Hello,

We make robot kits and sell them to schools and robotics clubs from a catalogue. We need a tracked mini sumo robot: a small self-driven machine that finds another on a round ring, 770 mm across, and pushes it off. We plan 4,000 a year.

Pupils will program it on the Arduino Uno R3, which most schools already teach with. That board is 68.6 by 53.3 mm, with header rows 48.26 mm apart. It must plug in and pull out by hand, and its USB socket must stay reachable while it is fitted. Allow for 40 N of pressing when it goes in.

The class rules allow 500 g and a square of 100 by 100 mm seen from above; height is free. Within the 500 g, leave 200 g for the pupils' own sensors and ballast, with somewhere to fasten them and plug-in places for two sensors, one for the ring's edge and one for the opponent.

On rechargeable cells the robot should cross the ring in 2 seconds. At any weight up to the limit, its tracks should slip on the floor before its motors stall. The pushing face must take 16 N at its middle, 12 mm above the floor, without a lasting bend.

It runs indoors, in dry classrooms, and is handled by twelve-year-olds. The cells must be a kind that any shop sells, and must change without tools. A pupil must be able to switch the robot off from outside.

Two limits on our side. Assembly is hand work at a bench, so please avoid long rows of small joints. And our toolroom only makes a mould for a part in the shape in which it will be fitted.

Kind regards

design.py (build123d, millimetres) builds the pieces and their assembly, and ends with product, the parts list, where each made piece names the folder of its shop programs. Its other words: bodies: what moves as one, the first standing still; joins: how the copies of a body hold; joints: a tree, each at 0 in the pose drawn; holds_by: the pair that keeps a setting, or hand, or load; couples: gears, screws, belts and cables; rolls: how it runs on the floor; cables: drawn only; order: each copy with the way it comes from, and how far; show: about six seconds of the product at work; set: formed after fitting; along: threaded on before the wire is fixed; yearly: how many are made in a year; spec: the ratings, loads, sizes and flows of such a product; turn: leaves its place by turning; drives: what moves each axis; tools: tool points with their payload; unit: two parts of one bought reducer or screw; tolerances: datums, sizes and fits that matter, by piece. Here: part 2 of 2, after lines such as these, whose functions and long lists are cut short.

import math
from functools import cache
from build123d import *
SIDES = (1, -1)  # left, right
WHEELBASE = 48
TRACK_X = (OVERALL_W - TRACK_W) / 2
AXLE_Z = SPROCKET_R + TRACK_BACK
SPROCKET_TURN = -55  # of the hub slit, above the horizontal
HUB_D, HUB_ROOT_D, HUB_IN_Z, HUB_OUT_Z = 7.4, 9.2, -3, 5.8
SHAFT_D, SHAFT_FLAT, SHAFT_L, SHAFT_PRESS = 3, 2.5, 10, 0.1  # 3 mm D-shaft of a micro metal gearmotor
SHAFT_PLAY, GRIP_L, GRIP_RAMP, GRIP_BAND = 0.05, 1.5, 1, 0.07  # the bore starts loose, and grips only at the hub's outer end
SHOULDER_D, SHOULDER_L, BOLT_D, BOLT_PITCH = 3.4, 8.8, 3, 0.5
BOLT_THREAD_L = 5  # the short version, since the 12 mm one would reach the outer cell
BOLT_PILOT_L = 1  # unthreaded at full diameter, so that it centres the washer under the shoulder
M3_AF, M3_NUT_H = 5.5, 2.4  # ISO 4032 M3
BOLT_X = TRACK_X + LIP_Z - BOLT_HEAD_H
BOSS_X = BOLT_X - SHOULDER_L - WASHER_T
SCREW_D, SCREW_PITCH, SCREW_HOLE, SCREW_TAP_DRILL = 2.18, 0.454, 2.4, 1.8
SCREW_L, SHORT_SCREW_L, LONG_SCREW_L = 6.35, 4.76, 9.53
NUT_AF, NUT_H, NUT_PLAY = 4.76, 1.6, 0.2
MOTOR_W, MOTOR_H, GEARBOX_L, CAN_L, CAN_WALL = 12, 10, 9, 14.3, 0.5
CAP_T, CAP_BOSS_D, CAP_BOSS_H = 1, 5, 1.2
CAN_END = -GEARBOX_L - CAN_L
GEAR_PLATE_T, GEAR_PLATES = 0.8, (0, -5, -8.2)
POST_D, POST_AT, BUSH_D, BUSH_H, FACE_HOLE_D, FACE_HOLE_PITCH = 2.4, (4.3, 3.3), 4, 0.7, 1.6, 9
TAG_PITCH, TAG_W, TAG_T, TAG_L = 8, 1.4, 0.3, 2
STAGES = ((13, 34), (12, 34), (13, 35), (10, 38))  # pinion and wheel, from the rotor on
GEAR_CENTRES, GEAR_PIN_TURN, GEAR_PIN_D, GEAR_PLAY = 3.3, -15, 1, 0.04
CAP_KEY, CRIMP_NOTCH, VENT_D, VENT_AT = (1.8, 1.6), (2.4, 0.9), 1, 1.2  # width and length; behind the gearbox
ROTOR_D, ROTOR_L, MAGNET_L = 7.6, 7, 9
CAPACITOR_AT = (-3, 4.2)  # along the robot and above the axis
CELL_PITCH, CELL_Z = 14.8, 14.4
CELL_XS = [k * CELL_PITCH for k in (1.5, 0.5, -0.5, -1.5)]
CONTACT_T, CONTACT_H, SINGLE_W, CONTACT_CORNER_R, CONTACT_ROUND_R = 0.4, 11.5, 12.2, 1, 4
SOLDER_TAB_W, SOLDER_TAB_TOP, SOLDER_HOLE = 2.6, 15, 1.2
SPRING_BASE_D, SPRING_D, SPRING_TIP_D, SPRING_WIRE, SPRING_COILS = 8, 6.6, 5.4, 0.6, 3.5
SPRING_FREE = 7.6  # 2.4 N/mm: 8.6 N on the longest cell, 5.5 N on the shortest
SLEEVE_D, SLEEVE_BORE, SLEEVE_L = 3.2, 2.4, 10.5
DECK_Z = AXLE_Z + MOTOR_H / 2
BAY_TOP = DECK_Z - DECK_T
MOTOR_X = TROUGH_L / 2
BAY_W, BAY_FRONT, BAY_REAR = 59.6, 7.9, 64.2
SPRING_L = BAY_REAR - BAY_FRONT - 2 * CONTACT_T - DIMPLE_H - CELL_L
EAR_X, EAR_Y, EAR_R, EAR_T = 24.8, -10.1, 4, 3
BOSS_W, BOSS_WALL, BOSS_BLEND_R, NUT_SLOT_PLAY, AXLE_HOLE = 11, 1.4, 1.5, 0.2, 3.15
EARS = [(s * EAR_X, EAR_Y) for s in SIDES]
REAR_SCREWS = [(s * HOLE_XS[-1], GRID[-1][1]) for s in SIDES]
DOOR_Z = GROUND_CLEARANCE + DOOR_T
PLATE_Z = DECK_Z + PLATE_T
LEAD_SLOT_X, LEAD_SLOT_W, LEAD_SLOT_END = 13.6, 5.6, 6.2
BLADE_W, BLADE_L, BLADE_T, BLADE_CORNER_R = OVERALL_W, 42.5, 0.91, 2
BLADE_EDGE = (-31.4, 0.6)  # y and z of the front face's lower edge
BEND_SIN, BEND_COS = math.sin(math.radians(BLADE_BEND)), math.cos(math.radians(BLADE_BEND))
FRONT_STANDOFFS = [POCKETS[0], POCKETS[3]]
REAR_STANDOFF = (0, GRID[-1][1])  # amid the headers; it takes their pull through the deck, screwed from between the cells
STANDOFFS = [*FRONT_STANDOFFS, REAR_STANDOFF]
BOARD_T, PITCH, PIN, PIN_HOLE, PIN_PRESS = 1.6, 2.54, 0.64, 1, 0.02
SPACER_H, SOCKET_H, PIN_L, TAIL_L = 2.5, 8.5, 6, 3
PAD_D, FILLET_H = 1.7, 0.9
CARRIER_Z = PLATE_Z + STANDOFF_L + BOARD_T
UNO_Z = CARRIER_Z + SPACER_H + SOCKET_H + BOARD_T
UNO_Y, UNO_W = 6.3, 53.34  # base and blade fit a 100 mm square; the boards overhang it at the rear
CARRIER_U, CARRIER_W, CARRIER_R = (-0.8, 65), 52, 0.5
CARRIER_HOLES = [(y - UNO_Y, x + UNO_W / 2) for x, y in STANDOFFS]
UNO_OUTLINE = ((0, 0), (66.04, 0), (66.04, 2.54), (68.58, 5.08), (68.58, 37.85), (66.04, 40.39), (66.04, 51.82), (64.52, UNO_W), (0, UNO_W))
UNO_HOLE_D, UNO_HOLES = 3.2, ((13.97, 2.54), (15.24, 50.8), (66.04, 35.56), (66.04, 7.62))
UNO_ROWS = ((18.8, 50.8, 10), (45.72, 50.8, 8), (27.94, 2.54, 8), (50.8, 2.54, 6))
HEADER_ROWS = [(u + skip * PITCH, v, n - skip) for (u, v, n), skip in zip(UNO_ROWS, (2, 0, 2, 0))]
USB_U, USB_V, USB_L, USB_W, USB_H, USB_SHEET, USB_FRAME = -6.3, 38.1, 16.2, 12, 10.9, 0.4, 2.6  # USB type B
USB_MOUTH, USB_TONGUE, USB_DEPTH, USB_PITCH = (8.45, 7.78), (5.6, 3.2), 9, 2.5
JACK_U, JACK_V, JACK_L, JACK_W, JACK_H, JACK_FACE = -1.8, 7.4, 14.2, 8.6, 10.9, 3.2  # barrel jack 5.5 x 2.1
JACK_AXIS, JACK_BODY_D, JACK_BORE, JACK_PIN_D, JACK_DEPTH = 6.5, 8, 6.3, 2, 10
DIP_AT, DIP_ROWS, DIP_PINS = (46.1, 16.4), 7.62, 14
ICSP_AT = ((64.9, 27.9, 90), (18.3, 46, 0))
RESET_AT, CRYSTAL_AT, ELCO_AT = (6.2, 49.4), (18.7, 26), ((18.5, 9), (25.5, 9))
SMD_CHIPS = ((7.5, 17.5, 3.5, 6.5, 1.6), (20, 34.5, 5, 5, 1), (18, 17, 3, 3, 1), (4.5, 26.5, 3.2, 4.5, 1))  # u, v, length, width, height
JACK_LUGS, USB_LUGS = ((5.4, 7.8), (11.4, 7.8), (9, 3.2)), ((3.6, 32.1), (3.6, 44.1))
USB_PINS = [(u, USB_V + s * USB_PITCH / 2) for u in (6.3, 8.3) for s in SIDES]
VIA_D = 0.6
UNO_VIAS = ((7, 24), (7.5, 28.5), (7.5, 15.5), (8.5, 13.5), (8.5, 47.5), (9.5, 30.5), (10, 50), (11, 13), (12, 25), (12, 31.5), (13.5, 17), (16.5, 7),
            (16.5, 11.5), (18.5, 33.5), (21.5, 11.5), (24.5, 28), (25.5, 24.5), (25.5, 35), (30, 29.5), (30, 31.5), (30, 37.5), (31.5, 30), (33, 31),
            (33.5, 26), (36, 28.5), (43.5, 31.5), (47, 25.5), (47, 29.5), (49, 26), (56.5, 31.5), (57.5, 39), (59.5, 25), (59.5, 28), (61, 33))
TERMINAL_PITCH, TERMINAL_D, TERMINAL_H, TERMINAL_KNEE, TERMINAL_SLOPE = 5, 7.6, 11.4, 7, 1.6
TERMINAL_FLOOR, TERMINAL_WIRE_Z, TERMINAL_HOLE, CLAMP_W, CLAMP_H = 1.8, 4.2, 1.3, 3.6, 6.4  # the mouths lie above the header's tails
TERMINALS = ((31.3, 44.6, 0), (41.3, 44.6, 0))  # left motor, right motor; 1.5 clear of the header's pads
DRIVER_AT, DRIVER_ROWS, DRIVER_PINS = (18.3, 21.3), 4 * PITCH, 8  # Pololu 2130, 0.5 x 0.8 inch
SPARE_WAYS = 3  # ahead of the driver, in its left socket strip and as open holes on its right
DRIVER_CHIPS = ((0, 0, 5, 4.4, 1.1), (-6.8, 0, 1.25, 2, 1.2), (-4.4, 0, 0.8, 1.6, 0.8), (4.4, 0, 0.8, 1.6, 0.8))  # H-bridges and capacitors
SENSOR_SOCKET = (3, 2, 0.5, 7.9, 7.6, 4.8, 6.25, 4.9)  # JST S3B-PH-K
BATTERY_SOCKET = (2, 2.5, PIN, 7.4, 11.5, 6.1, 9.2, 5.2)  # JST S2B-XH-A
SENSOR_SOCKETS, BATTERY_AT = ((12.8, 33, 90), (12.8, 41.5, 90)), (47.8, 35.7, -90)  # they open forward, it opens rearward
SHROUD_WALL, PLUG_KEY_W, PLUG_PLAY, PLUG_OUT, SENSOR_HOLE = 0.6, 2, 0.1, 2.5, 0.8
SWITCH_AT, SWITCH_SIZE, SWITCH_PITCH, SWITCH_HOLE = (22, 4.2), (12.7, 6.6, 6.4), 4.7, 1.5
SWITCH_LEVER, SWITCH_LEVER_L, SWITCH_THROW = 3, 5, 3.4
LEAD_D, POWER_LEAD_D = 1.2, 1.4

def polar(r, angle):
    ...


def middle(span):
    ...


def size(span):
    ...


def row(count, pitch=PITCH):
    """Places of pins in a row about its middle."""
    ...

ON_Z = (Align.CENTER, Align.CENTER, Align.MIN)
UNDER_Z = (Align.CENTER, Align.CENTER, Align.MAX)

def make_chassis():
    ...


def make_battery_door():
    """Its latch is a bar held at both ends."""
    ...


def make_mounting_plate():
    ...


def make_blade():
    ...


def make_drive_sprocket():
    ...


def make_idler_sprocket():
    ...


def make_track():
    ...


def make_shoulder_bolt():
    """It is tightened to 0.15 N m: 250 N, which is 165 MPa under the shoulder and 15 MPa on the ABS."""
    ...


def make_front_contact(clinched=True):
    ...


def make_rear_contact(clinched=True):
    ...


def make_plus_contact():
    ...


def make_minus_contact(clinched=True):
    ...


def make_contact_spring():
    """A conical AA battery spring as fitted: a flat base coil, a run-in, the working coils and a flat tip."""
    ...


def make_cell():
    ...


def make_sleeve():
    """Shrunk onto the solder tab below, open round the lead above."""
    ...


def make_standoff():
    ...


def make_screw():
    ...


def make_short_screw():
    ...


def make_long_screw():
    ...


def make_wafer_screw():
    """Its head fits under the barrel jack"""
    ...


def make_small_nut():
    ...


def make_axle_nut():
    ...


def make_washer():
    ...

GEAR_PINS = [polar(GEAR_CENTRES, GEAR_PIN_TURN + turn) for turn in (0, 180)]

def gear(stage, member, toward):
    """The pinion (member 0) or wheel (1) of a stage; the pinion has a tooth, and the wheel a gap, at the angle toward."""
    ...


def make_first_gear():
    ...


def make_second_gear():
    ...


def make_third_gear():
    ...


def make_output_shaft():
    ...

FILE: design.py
def make_gearbox_frame():
    posts = [POST_AT, (-POST_AT[0], -POST_AT[1])]
    with BuildPart() as frame:
        for z in GEAR_PLATES:
            with BuildSketch(Plane.XY.offset(z)):
                RectangleRounded(MOTOR_W, MOTOR_H, 0.6)
            extrude(amount=-GEAR_PLATE_T)
        with Locations(*posts):
            Cylinder(POST_D / 2, GEARBOX_L, align=UNDER_Z)
        Cylinder(BUSH_D / 2, BUSH_H, align=ON_Z)
        Hole((SHAFT_D + GEAR_PLAY) / 2)
        with Locations(*[(x, 0) for x in row(2, FACE_HOLE_PITCH)]):
            Cylinder(FACE_HOLE_D / 2, GEAR_PLATE_T, align=UNDER_Z, mode=Mode.SUBTRACT)
        with Locations(*GEAR_PINS):
            Cylinder((GEAR_PIN_D - 0.2 - GEAR_PLAY) / 2, GEARBOX_L, align=UNDER_Z)
    return frame.part


def can_section(inset=0):
    with BuildSketch() as section:
        Circle(MOTOR_W / 2 - inset)
        Rectangle(2 * MOTOR_W, MOTOR_H - 2 * inset, mode=Mode.INTERSECT)
    return section.sketch


def cap_key():
    with BuildPart() as key:
        with Locations((0, (MOTOR_H - CAN_WALL) / 2, CAN_END)):
            Box(CAP_KEY[0], CAN_WALL, CAP_KEY[1], align=ON_Z)
    return key.part


def make_motor_can():
    with BuildPart() as can:
        extrude(Pos(0, 0, CAN_END) * can_section(), amount=CAN_L)
        fillet(can.edges().group_by(Axis.Z)[-1], 0.5)
        extrude(Pos(0, 0, CAN_END) * can_section(CAN_WALL), amount=CAN_L - CAN_WALL, mode=Mode.SUBTRACT)
        Hole((GEAR_PIN_D + GEAR_PLAY) / 2)
        # Two curved magnets, and the creases that locate them
        with BuildSketch(Plane.XY.offset(-GEARBOX_L - 1.5)):
            add(can_section(CAN_WALL))
            Circle(ROTOR_D / 2 + 0.2, mode=Mode.SUBTRACT)
            Rectangle(MOTOR_W / 3, MOTOR_H, mode=Mode.SUBTRACT)
        extrude(amount=-MAGNET_L)
        for s in SIDES:
            with BuildSketch(Plane.XZ.offset(s * MOTOR_H / 2)):
                with Locations(*[(x, -GEARBOX_L - CAN_L / 2) for x in row(2, MOTOR_W / 3)]):
                    SlotOverall(4.6, 0.8, rotation=90)
            extrude(amount=0.2, both=True, mode=Mode.SUBTRACT)
        # Notches for the cap's key and crimps, and two vents
        add(cap_key(), mode=Mode.SUBTRACT)
        with Locations(*[(s * MOTOR_W / 2, 0, CAN_END) for s in SIDES]):
            Box(4 * CAN_WALL, *CRIMP_NOTCH, align=ON_Z, mode=Mode.SUBTRACT)
        with Locations(*[Plane.YZ.offset(s * MOTOR_W / 2) * Pos(0, -GEARBOX_L - VENT_AT) for s in SIDES]):
            Cylinder(VENT_D / 2, 3 * CAN_WALL, mode=Mode.SUBTRACT)
    return can.part


def make_motor_cap():
    with BuildPart() as cap:
        extrude(Pos(0, 0, CAN_END) * can_section(), amount=-CAP_T)
        with Locations((0, 0, CAN_END - CAP_T)):
            Cylinder(CAP_BOSS_D / 2, CAP_BOSS_H, align=UNDER_Z)
        add(cap_key())
        Hole((GEAR_PIN_D + GEAR_PLAY) / 2)
        with Locations(*[(x, TAG_W + VENT_D / 2) for x in row(2, TAG_PITCH)]):
            Hole(VENT_D / 2)
        with Locations(*[(x, 0, CAN_END) for x in row(2, TAG_PITCH)]):
            Box(TAG_T, TAG_W, CAP_T, align=UNDER_Z, mode=Mode.SUBTRACT)
    return cap.part


def make_motor_tag():
    """A solder tag, and inside the can its brush."""
    with BuildPart() as tag:
        with BuildSketch(Plane.YZ):
            with Locations((0, CAN_END - CAP_T)):
                SlotOverall(2 * TAG_L, TAG_W, rotation=90)
            with Locations((0, CAN_END - CAP_T - TAG_L + TAG_W / 2)):
                Circle(0.35, mode=Mode.SUBTRACT)
        extrude(amount=TAG_T / 2, both=True)
        with Locations((0, 0, CAN_END)):
            Box(TAG_PITCH / 2 - GEAR_PIN_D - GEAR_PLAY, TAG_W, 1, align=(Align.MAX, Align.CENTER, Align.MIN))
    return tag.part


def make_motor_rotor():
    top = -GEARBOX_L - 2.5
    with BuildPart() as rotor:
        with BuildSketch(Plane.XY.offset(top)):
            Circle(ROTOR_D / 2)
            with PolarLocations(ROTOR_D / 2, 3):
                Rectangle(ROTOR_D / 2 + 1, 1, mode=Mode.SUBTRACT)
        extrude(amount=-ROTOR_L)
        with Locations((0, 0, top + 1)):
            with PolarLocations(2.1, 3, 60):
                Box(1.8, 2.6, ROTOR_L + 2, align=UNDER_Z)  # windings
        with Locations((0, 0, CAN_END + 0.1)):
            Cylinder(GEAR_PIN_D, 2.5, align=ON_Z)  # commutator
        with Locations((0, 0, -7.1)):
            Cylinder(GEAR_PIN_D / 2, -7.1 - CAN_END + CAP_T + 0.8, align=UNDER_Z)
        extrude(Pos(0, 0, -7.1) * gear(0, 0, GEAR_PIN_TURN), amount=-1.7)
    return rotor.part


def make_capacitor():
    """A dipped ceramic capacitor in the plane of the tags, y up, with its leads bent to them."""
    u, w = CAPACITOR_AT
    with BuildPart() as capacitor:
        with Locations((u, w)):
            Box(3.8, 2.6, 1.6)
        fillet(capacitor.edges(), 0.7)
        with BuildSketch():
            with BuildLine():
                Polyline((u - 1, w), (u - 1, TAG_W / 2))
                Polyline((u + 1, w), (TAG_PITCH / 2, w - 0.8), (TAG_PITCH / 2, TAG_W / 2))
            trace(line_width=0.4)
        extrude(amount=0.2, both=True)
    return capacitor.part


# ---------------------------------------------------------------- carrier board and its connectors

def header_pins(first_u, v, count):
    return [(first_u + k * PITCH, v) for k in range(count)]


def connector_pins(u, v, turn, ways=2, pitch=TERMINAL_PITCH):
    return [(u + du, v + dv) for du, dv in (polar(x, turn) for x in row(ways, pitch))]


DRIVER_PADS = [(u, v) for v in row(2, DRIVER_ROWS) for u in row(DRIVER_PINS)]
DRIVER_HOLES = [(DRIVER_AT[0] + u, DRIVER_AT[1] + v) for u, v in DRIVER_PADS]
DRIVER_U, DRIVER_VS = DRIVER_HOLES[0][0], [DRIVER_AT[1] + v for v in row(2, DRIVER_ROWS)]
SPARE_PINS = header_pins(DRIVER_U - SPARE_WAYS * PITCH, DRIVER_VS[1], SPARE_WAYS)
SPARE_HOLES = [(u, DRIVER_VS[0] - k * PITCH) for u, _ in SPARE_PINS for k in (0, 1)]
HEADER_HOLES = [p for r in HEADER_ROWS for p in header_pins(*r)]
SENSOR_HOLES = [connector_pins(*at, *SENSOR_SOCKET[:2]) for at in SENSOR_SOCKETS]
BATTERY_HOLES = connector_pins(*BATTERY_AT, *BATTERY_SOCKET[:2])
SWITCH_HOLES = [(SWITCH_AT[0] + u, SWITCH_AT[1]) for u in row(3, SWITCH_PITCH)]


def make_carrier_board():
    with BuildPart() as board:
        with BuildSketch():
            with Locations((middle(CARRIER_U), UNO_W / 2)):
                RectangleRounded(size(CARRIER_U), CARRIER_W, CARRIER_R)
        extrude(amount=BOARD_T)
        with Locations(*CARRIER_HOLES):
            Hole(SCREW_HOLE / 2)
        with Locations(*HEADER_HOLES, *DRIVER_HOLES, *SPARE_PINS, *SPARE_HOLES, *BATTERY_HOLES):
            Hole(PIN_HOLE / 2)
        with Locations(*[p for pins in SENSOR_HOLES for p in pins]):
            Hole(SENSOR_HOLE / 2)
        with Locations(*[p for t in TERMINALS for p in connector_pins(*t)]):
            Hole(TERMINAL_HOLE / 2)
        with Locations(*SWITCH_HOLES):
            Hole(SWITCH_HOLE / 2)
    return board.part


def make_header_solder():
    """The fillets round the headers' tails."""
    with BuildPart() as solder:
        with Locations(*HEADER_HOLES):
            Cone(PAD_D / 2, PIN_HOLE / 2, FILLET_H, align=ON_Z)
            Box(PIN, PIN, FILLET_H, align=ON_Z, mode=Mode.SUBTRACT)
    return solder.part


def header(count):
    """A 2.54 mm pin strip standing on z = 0; brass pins and spacer as one"""
    with BuildPart() as strip:
        with BuildSketch() as spacer:
            Rectangle(count * PITCH, PITCH)
            with Locations(*[(x, s * PITCH / 2) for x in row(count + 1) for s in SIDES]):
                Rectangle(0.6, 0.6, rotation=45, mode=Mode.SUBTRACT)
        extrude(amount=SPACER_H)
        with Locations(*[(x, 0, -TAIL_L) for x in row(count)]):
            Box(PIN, PIN, TAIL_L + SPACER_H + PIN_L, align=ON_Z)
    return strip.part


def socket(count, tails=0):
    """A 2.54 mm socket strip standing on z = 0, with tails on its last ways; contacts and housing as one"""
    with BuildPart() as strip:
        Box(count * PITCH, PITCH, SOCKET_H, align=ON_Z)
        with Locations(*[(x, 0, SOCKET_H) for x in row(count)]):
            Box(PIN - PIN_PRESS, PIN - PIN_PRESS, PIN_L + 0.5, align=UNDER_Z, mode=Mode.SUBTRACT)
            Cone(0.3, 0.8, 0.5, align=UNDER_Z, mode=Mode.SUBTRACT)
        if tails:
            with Locations(*[(x, 0) for x in row(count)[-tails:]]):
                Box(PIN, PIN, TAIL_L - 0.5, align=UNDER_Z)
    return strip.part


def make_long_header():
    return header(8)


def make_short_header():
    return header(6)


def make_driver_socket():
    return socket(DRIVER_PINS, tails=DRIVER_PINS)


def make_long_driver_socket():
    """The way at which the strip is cut has lost its contact, and overhangs the board."""
    return socket(DRIVER_PINS + SPARE_WAYS + 1, tails=DRIVER_PINS + SPARE_WAYS)


def keyed_socket(ways, pitch, pin, width, depth, height, mouth, room):
    """It stands on z = 0 with its tails on the x axis and its mouth toward +y; pins and shroud as one"""
    behind = (Align.CENTER, Align.MAX, Align.CENTER)
    with BuildPart() as shroud:
        with Locations((0, mouth, height / 2)):
            Box(width, depth, height, align=behind)
            Box(width - 2 * SHROUD_WALL, room, height - 2 * SHROUD_WALL, align=behind, mode=Mode.SUBTRACT)
        with Locations((0, mouth, height)):
            Box(PLUG_KEY_W, room, 2 * SHROUD_WALL, align=behind, mode=Mode.SUBTRACT)
        with Locations(*[(x, mouth - 1.5, height / 2) for x in row(ways, pitch)]):
            Box(pin, room, pin, align=behind)
        with Locations(*[(x, 0) for x in row(ways, pitch)]):
            Box(pin, pin, TAIL_L, align=UNDER_Z)
    return shroud.part


def make_sensor_socket():
    return keyed_socket(*SENSOR_SOCKET)


def make_battery_socket():
    return keyed_socket(*BATTERY_SOCKET)


def make_battery_plug():
    """JST XHP-2, drawn in its socket's frame"""
    ways, pitch, pin, width, _, height, mouth, room = BATTERY_SOCKET
    inset, nose, ahead = 2 * SHROUD_WALL + PLUG_PLAY, mouth - room, (Align.CENTER, Align.MIN, Align.CENTER)
    with BuildPart() as plug:
        with Locations((0, nose, height / 2)):
            Box(width - inset, room + PLUG_OUT, height - inset, align=ahead)
        with Locations((0, nose, height - SHROUD_WALL)):
            Box(PLUG_KEY_W - PLUG_PLAY, room + PLUG_OUT, 2 * SHROUD_WALL, align=ahead)
        with Locations((0, mouth + PLUG_OUT - 1, height / 2)):
            Box(width, 1, height - inset, align=ahead)
        with Locations(*[(x, nose, height / 2) for x in row(ways, pitch)]):
            Box(pin - PIN_PRESS, room, pin - PIN_PRESS, align=ahead, mode=Mode.SUBTRACT)
        with Locations(*[(x, mouth - 1, height / 2) for x in row(ways, pitch)]):
            Box(POWER_LEAD_D + 0.4, PLUG_OUT + 1, POWER_LEAD_D + 1, align=ahead, mode=Mode.SUBTRACT)
    return plug.part


def make_driver_board():
    with BuildPart() as board:
        with BuildSketch():
            Rectangle(DRIVER_PINS * PITCH, DRIVER_ROWS + PITCH)
        extrude(amount=BOARD_T)
        with Locations(*DRIVER_PADS):
            Hole(PIN_HOLE / 2)
    return board.part


def make_driver_pins():
    return header(DRIVER_PINS)


def make_driver_chips():
    with BuildPart() as chips:
        for u, v, length, width, height in DRIVER_CHIPS:
            with Locations((u, v)):
                Box(length, width, height, align=ON_Z)
    return chips.part


def make_terminal_block():
    """Two ways at 5 mm, the wires' mouths toward +y."""
    half = TERMINAL_D / 2
    with BuildPart() as block:
        with BuildSketch(Plane.YZ):
            Polygon((-half, 0), (half, 0), (half, TERMINAL_KNEE), (half - TERMINAL_SLOPE, TERMINAL_H), (0.6 - half, TERMINAL_H), (-half, TERMINAL_KNEE), align=None)
        extrude(amount=TERMINAL_PITCH, both=True)
        with Locations(*[(x, -CLAMP_W / 2, TERMINAL_FLOOR) for x in row(2, TERMINAL_PITCH)]):
            Box(CLAMP_W, TERMINAL_D, CLAMP_H - TERMINAL_FLOOR, align=(Align.CENTER, Align.MIN, Align.MIN), mode=Mode.SUBTRACT)
        with Locations(*[(x, 0) for x in row(2, TERMINAL_PITCH)]):
            Hole(CLAMP_W / 2 - 0.1)
    return block.part


def make_terminal_clamp():
    with BuildPart() as clamp:
        with Locations((0, 0, TERMINAL_FLOOR)):
            Box(CLAMP_W, CLAMP_W, CLAMP_H - TERMINAL_FLOOR, align=ON_Z)
            Cylinder(0.5, TERMINAL_FLOOR + TAIL_L + 0.5, align=UNDER_Z)
        with Locations((0, 0, TERMINAL_WIRE_Z)):
            Box(2.4, CLAMP_W, 2.6, mode=Mode.SUBTRACT)
        with Locations((0, 0, CLAMP_H)):
            Cylinder(CLAMP_W / 2 - 0.2, TERMINAL_H - CLAMP_H - 1, align=ON_Z)
        with Locations((0, 0, TERMINAL_H - 1)):
            Box(0.6, CLAMP_W, 1.6, mode=Mode.SUBTRACT)
    return clamp.part


def make_switch_body():
    length, depth, height = SWITCH_SIZE
    with BuildPart() as body:
        Box(length, depth, height, align=ON_Z)
        with Locations((0, -depth / 2, height / 2)):
            Box(SWITCH_LEVER + SWITCH_THROW, 2, SWITCH_LEVER + 0.1, mode=Mode.SUBTRACT)
        with Locations((0, 0.6 - depth / 2 + 1, height / 2)):
            Box(SWITCH_LEVER + SWITCH_THROW + 2, 2.1, SWITCH_LEVER + 1.1, mode=Mode.SUBTRACT)
        with Locations(*[(x, 0) for x in row(3, SWITCH_PITCH)]):
            Box(1.2, 0.6, TAIL_L, align=UNDER_Z)
    return body.part


def make_switch_lever():
    depth, height = SWITCH_SIZE[1:]
    with BuildPart() as lever:
        with Locations((0, 0.6 - depth / 2 + 1, height / 2)):
            Box(SWITCH_LEVER + 2, 2, SWITCH_LEVER + 1)
            Box(SWITCH_LEVER, SWITCH_LEVER_L + 1.6, SWITCH_LEVER, align=(Align.CENTER, Align.MAX, Align.CENTER))
    return lever.part


# ---------------------------------------------------------------- controller (bought); its solder side is z = 0

def make_controller_board():
    with BuildPart() as board:
        with BuildSketch() as outline:
            Polygon(*UNO_OUTLINE, align=None)
            fillet(outline.vertices().group_by(Axis.X)[0], 1)
        extrude(amount=BOARD_T)
        with Locations(*UNO_HOLES):
            Hole(UNO_HOLE_D / 2)
        with Locations(*UNO_VIAS):
            Hole(VIA_D / 2)
    return board.part


def make_solder_joints():
    pins = [p for r in UNO_ROWS for p in header_pins(*r)] + USB_PINS
    pins += [(DIP_AT[0] + u, DIP_AT[1] + v) for u in row(DIP_PINS) for v in row(2, DIP_ROWS)]
    pins += [(u + b, v + a) if turn else (u + a, v + b) for u, v, turn in ICSP_AT for a in row(3) for b in row(2)]
    pins += [(CRYSTAL_AT[0] + u, CRYSTAL_AT[1]) for u in row(2, 4.9)]
    with BuildPart() as joints:
        for places, pad_r in ((pins, 0.9), (USB_LUGS, 1.7), (JACK_LUGS, 2.2)):
            with Locations(*places):
                Cone(pad_r / 3, pad_r, 0.7, align=UNDER_Z)
                Cylinder(pad_r / 3, 1.2 + pad_r / 2, align=UNDER_Z)
    return joints.part


def usb_mouth(grow=0):
    with BuildSketch() as mouth:
        Rectangle(USB_MOUTH[0] + 2 * grow, USB_MOUTH[1] + 2 * grow)
        chamfer(mouth.vertices().group_by(Axis.Y)[-1], 1.6)
    return mouth.sketch


def make_usb_shell():
    """Its mouth is the plane x = 0; its underside is at z = 0.6."""
    with BuildPart() as shell:
        with Locations((0, 0, 0.6)):
            Box(USB_L, USB_W, USB_H - 0.6, align=(Align.MIN, Align.CENTER, Align.MIN))
        fillet(shell.edges().filter_by(Axis.X), USB_SHEET)
        with Locations((USB_SHEET, 0, 0.6 + USB_SHEET)):
            Box(USB_L - 2 * USB_SHEET, USB_W - 2 * USB_SHEET, USB_H - 0.6 - 2 * USB_SHEET, align=(Align.MIN, Align.CENTER, Align.MIN), mode=Mode.SUBTRACT)
        with Locations((USB_FRAME, 0, 0)):
            Box(USB_L - USB_FRAME - USB_SHEET, USB_W - 2 * USB_SHEET, 2, align=(Align.MIN, Align.CENTER, Align.MIN), mode=Mode.SUBTRACT)
        extrude(Plane.YZ * Pos(0, (USB_H + 0.6) / 2) * usb_mouth(0.3), amount=USB_SHEET, mode=Mode.SUBTRACT)
        # Seams of the folded sheet
        for s in SIDES:
            with BuildSketch(Plane.XZ.offset(s * USB_W / 2)):
                with BuildLine():
                    Polyline((0.6, USB_H - 0.6), (2.8, USB_H - 3), (USB_L - 3.4, USB_H - 3), (USB_L - 0.6, USB_H - 0.6))
                    Line((USB_L - 3.4, USB_H - 3), (USB_L - 3.4, 1.2))
                trace(line_width=0.25)
            extrude(amount=0.15, both=True, mode=Mode.SUBTRACT)
    return shell.part


def make_usb_insert():
    mouth = Plane(Plane.YZ * Pos(0, (USB_H + 0.6) / 2))
    with BuildPart() as insert:
        with Locations((USB_SHEET, 0, 0.6 + USB_SHEET)):
            Box(USB_L - 2 * USB_SHEET, USB_W - 2 * USB_SHEET, USB_H - 0.6 - 2 * USB_SHEET, align=(Align.MIN, Align.CENTER, Align.MIN))
        with Locations(*[(x, s * 3.8) for x in (0.7 - USB_U, USB_L - 2) for s in SIDES]):
            Cylinder(0.9, 0.6 + USB_SHEET, align=ON_Z)
        extrude(mouth * usb_mouth(), amount=USB_DEPTH, mode=Mode.SUBTRACT)
        with BuildSketch(mouth.offset(0.8)):
            RectangleRounded(*USB_TONGUE, 0.4)
        extrude(amount=USB_DEPTH)
    return insert.part


def make_usb_contacts():
    with BuildPart() as contacts:
        with Locations((USB_DEPTH, 0, (USB_H + 0.6) / 2)):
            with Locations(*[(0, y, s * (USB_TONGUE[1] / 2 + 0.1)) for y in row(2, USB_PITCH) for s in SIDES]):
                Box(USB_DEPTH - 2, 1, 0.2, align=(Align.MAX, Align.CENTER, Align.CENTER))
    return contacts.part


def make_jack_body():
    with BuildPart() as jack:
        Box(JACK_FACE, JACK_W, JACK_H, align=(Align.MIN, Align.CENTER, Align.MIN))
        with BuildSketch(Plane.YZ):
            Rectangle(JACK_BODY_D, JACK_AXIS, align=(Align.CENTER, Align.MIN))
            with Locations((0, JACK_AXIS)):
                Circle(JACK_BODY_D / 2)
        extrude(amount=JACK_L)
        with Locations(Plane.YZ * Pos(0, JACK_AXIS)):
            Cylinder(JACK_BORE / 2, JACK_DEPTH, align=ON_Z, mode=Mode.SUBTRACT)
    return jack.part


def make_jack_pin():
    with BuildPart() as pin:
        with Locations(Plane.YZ * Pos(0, JACK_AXIS, JACK_DEPTH)):
            Cylinder(JACK_PIN_D / 2, JACK_DEPTH - 1.5, align=UNDER_Z)
        fillet(pin.edges().sort_by(Axis.X)[0], 0.9)
    return pin.part


def make_controller_socket_10():
    return socket(10)


def make_controller_socket_8():
    return socket(8)


def make_controller_socket_6():
    return socket(6)


def make_processor():
    """ATmega328P in its DIP-28 socket"""
    with BuildPart() as chip:
        Box(DIP_PINS * PITCH, DIP_ROWS + PITCH, 3.5, align=ON_Z)
        Box(DIP_PINS * PITCH - 1, DIP_ROWS - 1, 7.5, align=ON_Z)
        with GridLocations(PITCH, 0, DIP_PINS, 1):
            Box(1.2, DIP_ROWS + 0.3, 6, align=ON_Z)
    return chip.part


def make_small_chips():
    with BuildPart() as chips:
        for u, v, length, width, height in SMD_CHIPS:
            with Locations((u, v)):
                Box(length, width, height, align=ON_Z)
    return chips.part


def make_programming_header():
    with BuildPart() as pins:
        Box(3 * PITCH, 2 * PITCH, SPACER_H, align=ON_Z)
        with GridLocations(PITCH, PITCH, 3, 2):
            Box(PIN, PIN, SPACER_H + PIN_L, align=ON_Z)
    return pins.part


def make_reset_button():
    with BuildPart() as button:
        Box(6.2, 6.2, 2.2, align=ON_Z)
        with Locations(*[(0, s * 3.1, 1.1) for s in SIDES]):
            Box(2.4, 0.6, 1.2, mode=Mode.SUBTRACT)
        Cylinder(1.5, 3.2, align=ON_Z)
    return button.part


def make_crystal():
    with BuildPart() as crystal:
        with BuildSketch():
            SlotOverall(11, 4.5)  # HC-49/S
        extrude(amount=3.5)
    return crystal.part


def make_electrolytic():
    with BuildPart() as can:
        Cylinder(3.15, 5.4, align=ON_Z)
        fillet(can.edges().sort_by(Axis.Z)[-1], 0.4)
    return can.part


# ---------------------------------------------------------------- places

def axle(side, x, y):
    """On an axle: z outward, y up."""
    return Location(Plane((side * x, y, AXLE_Z), (0, side, 0), (side, 0, 0)))


def end_wall(x, front):
    """On an end wall of the battery bay: z into the bay, y up."""
    way = 1 if front else -1
    return Location(Plane((x, BAY_FRONT if front else BAY_REAR, CELL_Z), (-way, 0, 0), (0, way, 0)))


def face_down(z):
    return Location(Plane((-UNO_W / 2, UNO_Y, z), (0, 1, 0), (0, 0, -1)))


def on(board, u, v, turn=0, up=0):
    """On the component side of a board."""
    return board * Pos(u, v, BOARD_T + up) * Rot(0, 0, turn)


CARRIER, CONTROLLER = face_down(CARRIER_Z), face_down(UNO_Z)
MOTORS = [axle(s, MOTOR_X, 0) for s in SIDES]
CLOCKED, FLIP = Rot(0, 0, SPROCKET_TURN), Rot(180, 0, 0)
SPRING_SEATS = [end_wall(x, k % 2 == 0) * Pos(0, 0, CONTACT_T) for k, x in enumerate(CELL_XS)]
BLADE_PLACE = Location(Plane((0, *BLADE_EDGE), (-1, 0, 0), (0, BEND_SIN, -BEND_COS)))
TAG_X = MOTOR_X + CAN_END - CAP_T - TAG_L + TAG_W / 2
TAB_Y = BAY_REAR - CONTACT_T / 2
DRIVER = on(CARRIER, *DRIVER_AT, up=SOCKET_H + SPACER_H)


def strip_middle(first_u, v, count):
    return first_u + (count - 1) * PITCH / 2, v


if __name__ == "__main__":
    track, drive_sprocket, idler_sprocket = make_track(), make_drive_sprocket(), make_idler_sprocket()
    shoulder_bolt, washer, axle_nut = make_shoulder_bolt(), make_washer(), make_axle_nut()
    front_contact, contact_spring, cell, sleeve = make_front_contact(), make_contact_spring(), make_cell(), make_sleeve()
    standoff, small_screw, short_screw, small_nut = make_standoff(), make_screw(), make_short_screw(), make_small_nut()
    frame, can, cap, tag, rotor = make_gearbox_frame(), make_motor_can(), make_motor_cap(), make_motor_tag(), make_motor_rotor()
    first_gear, second_gear, third_gear, shaft, capacitor = make_first_gear(), make_second_gear(), make_third_gear(), make_output_shaft(), make_capacitor()
    long_header, short_header, block, clamp = make_long_header(), make_short_header(), make_terminal_block(), make_terminal_clamp()
    driver_pins, sensor_socket = make_driver_pins(), make_sensor_socket()
    socket_8, programming_header, electrolytic = make_controller_socket_8(), make_programming_header(), make_electrolytic()
    assembly = Compound(children=[
        Location() * make_chassis(),  # Chassis-1
        Location() * make_battery_door(),  # Battery door-1
        Pos(0, 0, DECK_Z) * make_mounting_plate(),  # Mounting plate-1
        BLADE_PLACE * make_blade(),  # Blade-1
        *[axle(s, TRACK_X, WHEELBASE / 2) * track for s in SIDES],  # Track
        *[axle(s, TRACK_X, 0) * CLOCKED * drive_sprocket for s in SIDES],  # Drive sprocket
        *[axle(s, TRACK_X, WHEELBASE) * CLOCKED * idler_sprocket for s in SIDES],  # Idler sprocket
        *[axle(s, BOLT_X, WHEELBASE) * shoulder_bolt for s in SIDES],  # Shoulder bolt
        *[axle(s, BOSS_X, WHEELBASE) * washer for s in SIDES],  # Washer
        *[axle(s, BOSS_X - BOSS_WALL - M3_NUT_H, WHEELBASE) * Rot(0, 0, 30) * axle_nut for s in SIDES],  # Axle nut
        *[end_wall(s * CELL_PITCH, True) * front_contact for s in SIDES],  # Front contact
        end_wall(0, False) * make_rear_contact(),  # Rear contact-1
        end_wall(CELL_XS[0], False) * make_plus_contact(),  # Plus contact-1
        end_wall(CELL_XS[-1], False) * make_minus_contact(),  # Minus contact-1
        *[seat * contact_spring for seat in SPRING_SEATS],  # Contact spring
        *[seat * Pos(0, 0, SPRING_L) * cell for seat in SPRING_SEATS],  # Cell
        *[Pos(x, TAB_Y, PLATE_Z) * sleeve for x in (CELL_XS[0], CELL_XS[-1])],  # Sleeve
        *[motor * frame for motor in MOTORS],  # Gearbox frame
        *[motor * can for motor in MOTORS],  # Motor can
        *[motor * cap for motor in MOTORS],  # Motor cap
        *[motor * Rot(0, 0, turn) * Pos(TAG_PITCH / 2, 0) * tag for motor in MOTORS for turn in (0, 180)],  # Motor tag
        *[motor * rotor for motor in MOTORS],  # Motor rotor
        *[motor * Pos(*GEAR_PINS[0]) * first_gear for motor in MOTORS],  # First gear
        *[motor * second_gear for motor in MOTORS],  # Second gear
        *[motor * Pos(*GEAR_PINS[1]) * third_gear for motor in MOTORS],  # Third gear
        *[motor * CLOCKED * shaft for motor in MOTORS],  # Output shaft
        *[axle(1, s * TAG_X, 0) * capacitor for s in SIDES],  # Capacitor
        *[Pos(x, y, PLATE_Z) * standoff for x, y in STANDOFFS],  # Standoff
        *[Pos(x, y, DECK_Z) * FLIP * small_screw for x, y in FRONT_STANDOFFS],  # Screw
        Pos(*REAR_STANDOFF, BAY_TOP) * FLIP * make_long_screw(),  # Long screw-1
        *[Pos(x, y, PLATE_Z + BLADE_T) * small_screw for x, y in EARS],  # Screw
        *[Pos(x, y, CARRIER_Z) * small_screw for x, y in (FRONT_STANDOFFS[0], REAR_STANDOFF)],  # Screw
        Pos(*FRONT_STANDOFFS[1], CARRIER_Z) * make_wafer_screw(),  # Wafer screw-1
        *[Pos(x, y, PLATE_Z) * short_screw for x, y in REAR_SCREWS],  # Short screw
        *[Pos(x, y, DECK_Z - EAR_T) * small_nut for x, y in EARS],  # Small nut
        *[Pos(x, y, BAY_TOP) * Rot(0, 0, 30) * small_nut for x, y in REAR_SCREWS],  # Small nut
        CARRIER * make_carrier_board(),  # Carrier board-1
        *[CARRIER * Pos(*strip_middle(*r)) * FLIP * long_header for r in HEADER_ROWS[:2]],  # Long header
        *[CARRIER * Pos(*strip_middle(*r)) * FLIP * short_header for r in HEADER_ROWS[2:]],  # Short header
        on(CARRIER, 0, 0) * make_header_solder(),  # Header solder-1
        *[on(CARRIER, *t) * block for t in TERMINALS],  # Terminal block
        *[on(CARRIER, *p, t[2]) * clamp for t in TERMINALS for p in connector_pins(*t)],  # Terminal clamp
        on(CARRIER, DRIVER_AT[0], DRIVER_VS[0]) * make_driver_socket(),  # Driver socket-1
        on(CARRIER, DRIVER_AT[0] - (SPARE_WAYS + 1) * PITCH / 2, DRIVER_VS[1]) * make_long_driver_socket(),  # Long driver socket-1
        DRIVER * make_driver_board(),  # Driver board-1
        on(DRIVER, 0, 0) * make_driver_chips(),  # Driver chips-1
        *[DRIVER * Pos(0, v) * FLIP * driver_pins for v in row(2, DRIVER_ROWS)],  # Driver pins
        *[on(CARRIER, *at) * sensor_socket for at in SENSOR_SOCKETS],  # Sensor socket
        on(CARRIER, *BATTERY_AT) * make_battery_socket(),  # Battery socket-1
        on(CARRIER, *BATTERY_AT) * make_battery_plug(),  # Battery plug-1
        on(CARRIER, *SWITCH_AT) * make_switch_body(),  # Switch body-1
        on(CARRIER, SWITCH_AT[0] - SWITCH_THROW / 2, SWITCH_AT[1]) * make_switch_lever(),  # Switch lever-1
        CONTROLLER * make_controller_board(),  # Controller board-1
        CONTROLLER * make_solder_joints(),  # Solder joints-1
        on(CONTROLLER, USB_U, USB_V) * make_usb_shell(),  # USB shell-1
        on(CONTROLLER, USB_U, USB_V) * make_usb_insert(),  # USB insert-1
        on(CONTROLLER, USB_U, USB_V) * make_usb_contacts(),  # USB contacts-1
        on(CONTROLLER, JACK_U, JACK_V) * make_jack_body(),  # Jack body-1
        on(CONTROLLER, JACK_U, JACK_V) * make_jack_pin(),  # Jack pin-1
        on(CONTROLLER, *strip_middle(*UNO_ROWS[0])) * make_controller_socket_10(),  # Controller socket 10-1
        *[on(CONTROLLER, *strip_middle(*r)) * socket_8 for r in UNO_ROWS[1:3]],  # Controller socket 8
        on(CONTROLLER, *strip_middle(*UNO_ROWS[3])) * make_controller_socket_6(),  # Controller socket 6-1
        on(CONTROLLER, *DIP_AT) * make_processor(),  # Processor-1
        on(CONTROLLER, 0, 0) * make_small_chips(),  # Small chips-1
        *[on(CONTROLLER, *at) * programming_header for at in ICSP_AT],  # Programming header
        on(CONTROLLER, *RESET_AT) * make_reset_button(),  # Reset button-1
        on(CONTROLLER, *CRYSTAL_AT) * make_crystal(),  # Crystal-1
        *[on(CONTROLLER, *at) * electrolytic for at in ELCO_AT],  # Electrolytic
    ])


# ---------------------------------------------------------------- the product

def copies(name, count, first=1):
    return [f"{name}-{k}" for k in range(first, first + count)]


def made(material, finish, name):
    return {"folder": name.lower().replace(" ", "_"), "material": material, "finish": finish}


def unit(bought, **parts):
    """The parts of one bought unit: name=(material, finish, grams)."""
    return {name.replace("_", " "): {"bought": bought, "material": material, "finish": finish, "grams": grams} for name, (material, finish, grams) in parts.items()}


def small_thread(name, length, male):
    return {"bought": name, "material": "mild steel S235", "finish": "zinc steel", "grams": 0.3 if male else 0.2,
            "threads": [{"male": male, "d": SCREW_D, "pitch": SCREW_PITCH, "from": [0, 0, 0], "to": [0, 0, length]}]}

def lead(d, finish, *points):
    """A lead through these points, each with its direction."""
    return {"d": d, "finish": finish, "through": [["frame", list(p[:3]), list(p[3:])] for p in points]}


def motor_lead(side, tag, way):
    """From a motor's tag up through the plate, past the driver, under the terminals, and from outside into its own."""
    x, y, apart = side * TAG_X, tag * TAG_PITCH / 2, tag * 0.7
    end_y = UNO_Y + connector_pins(*TERMINALS[way // 2])[way % 2][0]
    if tag < 0:  # inboard of the capacitor, then over its leg into the slot
        leaves, rise = (-side * 1.2, 1, 0.4), [(side * 11.7, 2.3, 24.4, side * 1.1, 0.7, 1), (side * LEAD_SLOT_X, 8.2, 29.1, -side * 0.2, 1, 0.3)]
    else:
        leaves, rise = UP, [(x, y, DECK_Z, *UP), (side * 10.9, 8.6, 29.1, -side * 0.25, 1, 0)]
    if side > 0:  # arched up beside the driver
        run = [(10.6 - apart, 15, 33, 0, 0.5, 1), (10.2 - apart, 21, 38, 0, 1, 0), (10.6 - apart, 31.5 + 3 * apart, 33.3, 0.6, 1, -0.3)]
    else:  # across, under the driver
        run = [(apart - 8.3, 20, 28.8, 0, 1, 0), (apart, 38 - apart, 30, 1, 0.7, 0.15)]
    return lead(LEAD_D, "light grey plastic", (x, y, AXLE_Z + TAG_W / 2, *leaves), *rise, *run, (CLAMP_X + 3, end_y - 1.4 * way - 0.5, 32.5, 1, 0.3, 0),
                (CLAMP_X + 7.8, end_y - 0.5 * way, WIRE_Z - 4.2, 0, 0.1 * way, 1), (CLAMP_X + 3.6, end_y, WIRE_Z, -1, 0, 0), (CLAMP_X, end_y, WIRE_Z, -1, 0, 0))


def battery_lead(finish, tab_x, pin, *loop):
    """From a contact's tab up through its sleeve, round a slack loop, and from the rear into the plug."""
    x = pin[1] - UNO_W / 2
    return lead(POWER_LEAD_D, finish, (tab_x, TAB_Y, TAB_Z, *UP), (tab_x, TAB_Y, SLEEVE_TOP, *UP), *loop, (x, PLUG_Y + 0.5, PLUG_Z - 9, 0, 1, 0),
                (x, PLUG_Y + 5, PLUG_Z - 4.5, *UP), (x, PLUG_Y + 0.5, PLUG_Z, 0, -1, 0), (x, PLUG_Y - PLUG_OUT, PLUG_Z, 0, -1, 0))


CLAMP_X, WIRE_Z = TERMINALS[0][1] - UNO_W / 2, CARRIER_Z - BOARD_T - TERMINAL_WIRE_Z
PLUG_Y, PLUG_Z = UNO_Y + BATTERY_AT[0] + BATTERY_SOCKET[6] + PLUG_OUT, CARRIER_Z - BOARD_T - BATTERY_SOCKET[5] / 2
TAB_Z, SLEEVE_TOP = CELL_Z + SOLDER_TAB_TOP, PLATE_Z + SLEEVE_L
NAMES = ("left", "right")
GEARS = (("third gear", "Third gear", GEAR_PINS[1]), ("second gear", "Second gear", (0, 0)), ("first gear", "First gear", GEAR_PINS[0]), ("rotor", "Motor rotor", (0, 0)))
GEAR_RATIOS = [-wheel / pinion for pinion, wheel in reversed(STAGES)]  # 75.81 to 1 in all
GEARMOTOR = unit("micro metal gear motor, high power, spur gearbox 75:1, 6 V, 1.6 A stalled",
                 Gearbox_frame=("brass", "brass", 2.3), Motor_can=("steel", "zinc steel", 3.6), Motor_cap=("PA6", "black plastic", 0.2),
                 Motor_tag=("phosphor bronze", "nickel", 0.05), Motor_rotor=("steel", "copper", 2), First_gear=("steel", "steel", 0.12),
                 Second_gear=("steel", "steel", 0.14), Third_gear=("steel", "steel", 0.15), Output_shaft=("steel", "steel", 0.9))
UNO = unit("Arduino Uno R3 controller module, 7 to 12 V, 50 mA",
           Controller_board=("FR4", "white paint", 10.5), Solder_joints=("tin", "nickel", 0.8), USB_shell=("steel", "nickel", 2.1),
           USB_insert=("PBT", "#ece8d4 plastic", 1.3), USB_contacts=("brass", "brass", 0.05),
           Jack_body=("PBT", "black plastic", 1.2), Jack_pin=("brass", "nickel", 0.2),
           Controller_socket_10=("PBT", "black plastic", 0.8), Controller_socket_8=("PBT", "black plastic", 0.65),
           Controller_socket_6=("PBT", "black plastic", 0.5), Processor=("epoxy", "black plastic", 3.6), Small_chips=("epoxy", "black plastic", 0.3),
           Programming_header=("PBT", "black plastic", 0.4), Reset_button=("steel", "nickel", 0.3), Crystal=("steel", "nickel", 0.5),
           Electrolytic=("aluminium", "aluminium", 0.3))
UNO_COPIES = [c for name in UNO for c in copies(name, 2 if name in ("Controller socket 8", "Programming header", "Electrolytic") else 1)]
HEADERS = copies("Long header", 2) + copies("Short header", 2)
CONTACTS = copies("Front contact", 2) + ["Rear contact-1", "Plus contact-1", "Minus contact-1"]
DRIVER_SOCKETS = ["Driver socket-1", "Long driver socket-1"]
SOCKETS = copies("Sensor socket", 2) + ["Battery socket-1"]
SPRUNG = ["Front contact-1", "Rear contact-1", "Front contact-2", "Minus contact-1"]
UP, DOWN, LEFT = [0, 0, 1], [0, 0, -1], [1, 0, 0]


def motor_copies(k):
    return [f"{name}-{k}" for name in GEARMOTOR if name != "Motor tag"] + copies("Motor tag", 2, 2 * k - 1)


def put(what, way, travel):
    return {"put": what if isinstance(what, list) else [what], "from": way, "travel": travel}


product = {
    "name": "Tracked mini sumo robot",
    "yearly": 4000,
    "pieces": {
        **{name: made("ABS", "black plastic", name) for name in ("Chassis", "Battery door")},
        **{name: made("ABS", "white plastic", name) for name in ("Drive sprocket", "Idler sprocket")},
        "Mounting plate": made("acrylic", "black plastic", "Mounting plate"),
        "Blade": made("stainless steel 304", "stainless steel", "Blade"),
        "Track": made("silicone", "black rubber", "Track"),
        "Shoulder bolt": {**made("cold-heading steel C10C", "nickel", "Shoulder bolt"),
                          "threads": [{"male": True, "d": BOLT_D, "pitch": BOLT_PITCH, "from": [0, 0, -SHOULDER_L - BOLT_PILOT_L - BOLT_PITCH], "to": [0, 0, -SHOULDER_L - BOLT_THREAD_L]}]},
        **{name: {**made("steel DC01", "nickel", name), "set": True} for name in ("Front contact", "Rear contact", "Minus contact")},
        "Plus contact": made("steel DC01", "nickel", "Plus contact"),
        **unit(f"conical AA battery spring, nickel plated, wire {SPRING_WIRE}, base {SPRING_BASE_D}, free length {SPRING_FREE}", Contact_spring=("spring steel", "nickel", 0.2)),
        "Standoff": made("aluminium 6061-T6", "aluminium", "Standoff"),
        **unit("carrier board to drawing, with 2.54 mm pin headers and driver sockets, 3 A, soldered on by machine",
               Carrier_board=("FR4", "green paint", 10.2), Header_solder=("tin", "nickel", 0.2),
               Long_header=("PBT", "black plastic", 0.4), Short_header=("PBT", "black plastic", 0.3),
               Driver_socket=("PBT", "black plastic", 0.65), Long_driver_socket=("PBT", "black plastic", 0.95)),
        **unit("shim washer DIN 988 3 x 6 x 0.5", Washer=("steel", "steel", 0.1)),
        "Axle nut": {"bought": "ISO4032 M3"},
        "Screw": small_thread("pan head screw #2-56 x 1/4", -SCREW_L, True),
        "Short screw": small_thread("pan head screw #2-56 x 3/16", -SHORT_SCREW_L, True),
        "Long screw": small_thread("pan head screw #2-56 x 3/8", -LONG_SCREW_L, True),
        "Wafer screw": small_thread("wafer head screw #2-56 x 1/4", -SCREW_L, True),
        "Small nut": small_thread("hexagon nut #2-56", NUT_H, False),
        "Cell": {"bought": "CELL AA", "grams": 26.5},  # NiMH, 1.2 V, 2000 mAh
        **unit("heat-shrink sleeve 3.2 mm", Sleeve=("rubber", "black rubber", 0.05)),
        **unit("ceramic capacitor 100 nF 50 V", Capacitor=("ceramic", "#d9a521 plastic", 0.1)),
        **unit("connector JST S3B-PH-K, 3 ways, side entry, keyed, 2 A", Sensor_socket=("PA6", "white plastic", 0.2)),
        **unit("connector JST S2B-XH-A, 2 ways, side entry, keyed, 3 A", Battery_socket=("PA6", "white plastic", 0.35)),
        **unit("crimp plug JST XHP-2, 2 ways, keyed, 3 A", Battery_plug=("PA6", "white plastic", 0.25)),
        **unit("dual motor driver module DRV8833, Pololu 2130, 2.7 to 10.8 V, 2 A peak a channel, pins soldered on by machine",
               Driver_board=("FR4", "green paint", 0.9), Driver_chips=("epoxy", "black plastic", 0.1), Driver_pins=("PBT", "black plastic", 0.4)),
        **unit("screw terminal block, 2 ways, 5 mm, 10 A", Terminal_block=("PA6", "#2f7fd0 plastic", 0.5), Terminal_clamp=("brass", "nickel", 0.5)),
        **unit("slide switch SPDT, right angle, 5 A 28 V", Switch_body=("steel", "nickel", 1.4), Switch_lever=("acetal", "black plastic", 0.1)),
        **GEARMOTOR, **UNO,
    },
    "bodies": {
        "frame": ["Chassis-1"],
        **{f"{side} drive": [f"Drive sprocket-{k}", f"Output shaft-{k}"] for k, side in enumerate(NAMES, 1)},
        **{f"{side} idler": [f"Idler sprocket-{k}"] for k, side in enumerate(NAMES, 1)},
        **{f"{side} {body}": [f"{piece}-{k}"] for k, side in enumerate(NAMES, 1) for body, piece, _ in GEARS},
        "switch": ["Switch lever-1"],
    },
    "joins": [
        *[[f"Drive sprocket-{k}", f"Output shaft-{k}", "press"] for k in (1, 2)],
        *[[c, "Chassis-1", "press"] for c in CONTACTS],  # by their barbs, which hold with about 20 N
        *[[c, "Chassis-1", "press"] for c in copies("Small nut", 4) + copies("Washer", 2)],
        *[[c, f"Contact spring-{k}", "stake"] for k, c in enumerate(SPRUNG, 1)],
        ["Sleeve-1", "Plus contact-1", "crimp"], ["Sleeve-2", "Minus contact-1", "crimp"],  # shrunk on by heat
        ["Battery door-1", "Chassis-1", "snap"],
        *[[f"Capacitor-{(k + 1) // 2}", f"Motor tag-{k}", "solder"] for k in range(1, 5)],
        *[[c, "Carrier board-1", "solder"] for c in HEADERS + DRIVER_SOCKETS + ["Header solder-1"]],  # by machine, before the board is delivered
        *[[c, "Carrier board-1", "solder"] for c in SOCKETS + copies("Terminal clamp", 4) + ["Switch body-1"]],
        # Pins are plugged into sprung sockets and pull out by hand
        *[[pins, c, "press"] for pins, c in zip(copies("Driver pins", 2), DRIVER_SOCKETS)],
        ["Battery plug-1", "Battery socket-1", "press"],
        *[[c, h, "press"] for c, h in zip(("Controller socket 10-1", "Controller socket 8-1", "Controller socket 8-2", "Controller socket 6-1"), HEADERS)],
    ],
    "joints": [
        *[{"name": f"{side} {wheel}", "type": "hinge", "on": "frame", "moves": f"{side} {wheel}", "at": [s * TRACK_X, y, AXLE_Z], "axis": LEFT}
          for side, s in zip(NAMES, SIDES) for wheel, y in (("drive", 0), ("idler", WHEELBASE))],
        *[{"name": f"{side} {body}", "type": "hinge", "on": "frame", "moves": f"{side} {body}", "at": list((motor * Pos(*pin, -GEARBOX_L / 2)).position), "axis": LEFT}
          for side, motor in zip(NAMES, MOTORS) for body, _, pin in GEARS],
        {"name": "power switch", "type": "slide", "on": "frame", "moves": "switch", "at": list(on(CARRIER, *SWITCH_AT, up=SWITCH_SIZE[2] / 2).position),
         "axis": [0, 1, 0], "range": [0, SWITCH_THROW], "holds_by": ["Switch lever-1", "Switch body-1"]},
    ],
    "couples": [
        *[{"follows": f"{side} idler", "drive": f"{side} drive", "between": [f"Idler sprocket-{k}", f"Drive sprocket-{k}"], "belt": f"Track-{k}"} for k, side in enumerate(NAMES, 1)],
        *[{"follows": f"{side} {body}", "drive": f"{side} {before[0]}", "ratio": ratio, "between": [f"{piece}-{k}", f"{before[1]}-{k}"], "unit": True}
          for k, side in enumerate(NAMES, 1) for (body, piece, _), before, ratio in zip(GEARS, (("drive", "Output shaft"), *GEARS), GEAR_RATIOS)],
    ],
    # Rated at 6 V, as on alkaline cells; NiMH cells give four fifths of the speed and stall torque.
    "drives": [{"joint": f"{side} drive", "by": [f"Gearbox frame-{k}", f"Output shaft-{k}"], "rated": 0.04, "peak": 0.155, "speed": 2400} for k, side in enumerate(NAMES, 1)],
    "rolls": {"along": [0, -1, 0], "wheels": [[f"{side} drive", f"Drive sprocket-{k}"] for k, side in enumerate(NAMES, 1)]},
    "tools": [{"on": "Mounting plate-1", "at": [0, WHEELBASE / 2, PLATE_Z], "payload_kg": 0.2}],  # up to the class limit of 500 g
    # Battery rail: four NiMH cells, 4.8 V, 2.6 A at most, with both motors stalled; red and black leads, 22 AWG, in a keyed plug.
    #   Its plus side passes a 2 A resettable fuse at the socket, a reverse-polarity MOSFET and the slide switch, which is also the stop.
    # Controller rail: 7.5 V, up to 0.2 A, from the step-up converter behind a 0.5 A fuse of its own, through the headers to the controller's VIN.
    # Logic rail: 5 V, up to 0.1 A, from the controller to two empty sensor sockets, for ring edge (A0) and opponent (A1).
    # Left motor: DRV8833 channel B (1.2 A steady, 2 A peak), a 1.1 A fuse that carries a push with the tracks slipping, terminal 1, two 24 AWG leads.
    #   Right motor: channel A, terminal 2, likewise. D9 and D6 command the left one, D3 and D5 the right one.
    "cables": [
        motor_lead(1, -1, 0), motor_lead(1, 1, 1), motor_lead(-1, 1, 2), motor_lead(-1, -1, 3),
        battery_lead("red plastic", CELL_XS[0], BATTERY_HOLES[0], (21.4, 59.6, 41, -0.2, -1, 0), (18.5, 54.5, 37.5, -0.6, -0.1, -1), (14, 58.5, 33.2, -0.7, 1, -0.1)),
        battery_lead("black plastic", CELL_XS[-1], BATTERY_HOLES[1], (-19, 60.8, 41, 1, -1, 0), (-5, 59, 37.5, 1, 0, -0.15), (12, 59.5, 36.8, 1, 0, 0),
                     (19.6, 56.5, 33.5, 0.6, -1, -0.8), (19.4, 48.5, 28.6, -0.5, -1, -0.4), (12.5, 44.5, 27.2, -1, 0, 0), (6.8, 52, 28.5, 0, 1, 0.3)),
    ],
    "order": [
        {"put": ["Chassis-1"]},
        put(copies("Small nut", 4), DOWN, 20),  # pressed home on a mandrel, so that they stay
        *[step for k, c in enumerate(SPRUNG, 1) for step in (
            {"group": f"contact {k}", "steps": [{"put": [f"Contact spring-{k}"]}, put(c, [0, -1 if k % 2 else 1, 0], 5)]},
            put(f"@contact {k}", UP if k == 4 else DOWN, 25))],
        put("Plus contact-1", UP, 25),
        put(copies("Axle nut", 2), UP, 10),
        *[step for k, s in enumerate(SIDES, 1) for step in (
            put(f"Washer-{k}", [s, 0, 0], 20),
            {"group": f"idler {k}", "steps": [{"put": [f"Idler sprocket-{k}"]}, put(f"Shoulder bolt-{k}", [s, 0, 0], 20)]},
            put(f"@idler {k}", [s, 0, 0], 20))],
        *[{"group": f"motor {k}", "steps": [{"put": motor_copies(k)}, put(f"Capacitor-{k}", UP, 10)]} for k in (1, 2)],
        *[put(f"@motor {k}", UP, 20) for k in (1, 2)],
        {"group": "plate", "steps": [{"put": ["Mounting plate-1"]}, put(copies("Standoff", 2), UP, 10), put(copies("Screw", 2), DOWN, 10)]},
        put("@plate", UP, 20),  # the heads of its two screws find the deck's pockets
        put(copies("Short screw", 2), UP, 20),
        put("Standoff-3", UP, 10),
        put("Long screw-1", DOWN, 20),
        put("Blade-1", UP, 30),
        put(copies("Screw", 2, 3), UP, 20),
        # Each track is stretched over the sprockets' teeth, not slid on straight
        *[put(f"{piece}-{k}", [s, 0, 0], 20) for k, s in enumerate(SIDES, 1) for piece in ("Drive sprocket", "Track")],
        put(copies("Sleeve", 2), UP, 10),
        {"group": "carrier", "steps": [
            {"put": ["Carrier board-1", "Header solder-1"] + HEADERS + DRIVER_SOCKETS}, put(SOCKETS, DOWN, 10),
            *[put([f"Terminal block-{k}"] + copies("Terminal clamp", 2, 2 * k - 1), DOWN, 10) for k in (1, 2)],
            put(["Switch body-1", "Switch lever-1"], DOWN, 10),
            put(["Driver board-1", "Driver chips-1"] + copies("Driver pins", 2), DOWN, 10)]},
        # The four motor leads are clamped first, from above, while the carrier lies turned over in a nest above the left track; each has 10 mm or more to spare there.
        put("@carrier", UP, 25),
        put(copies("Screw", 2, 5) + ["Wafer screw-1"], UP, 15),
        put("Battery plug-1", [0, 1, 0], 12),
        put(UNO_COPIES, UP, 20),
        put(copies("Cell", 4), DOWN, 20),  # each is tilted in against its spring
        {"put": ["Battery door-1"], "turn": {"at": [0, BAY_REAR, DOOR_Z], "axis": LEFT, "angle": 8}, "path": [[0, -3, 0], [0, 0, -10]]},
    ],
    "show": [{"move": {"power switch": SWITCH_THROW}, "seconds": 0.5}, {"move": {"roll": -100}, "seconds": 1.5},
             {"move": {"roll": 250}, "seconds": 1.5}, {"move": {"roll": 0}, "seconds": 2},
             {"move": {"power switch": 0}, "seconds": 0.5}],
    "tolerances": {"Drive sprocket": {"features": [{"at": [0, (SHAFT_D - SHAFT_PRESS) / 2, HUB_OUT_Z - GRIP_L / 2], "size": [0, GRIP_BAND]}]}},
    "spec": {
        "size": [98, 106, 61], "grams": 283,
        "volts": 4.8,
        "loads": [{"on": "Blade-1", "newtons": 16, "way": [0, 1, 0], "at": [0, -27, 12]},
                  {"on": "Standoff-3", "newtons": 40, "way": DOWN}],  # the controller is plugged in
    },
}
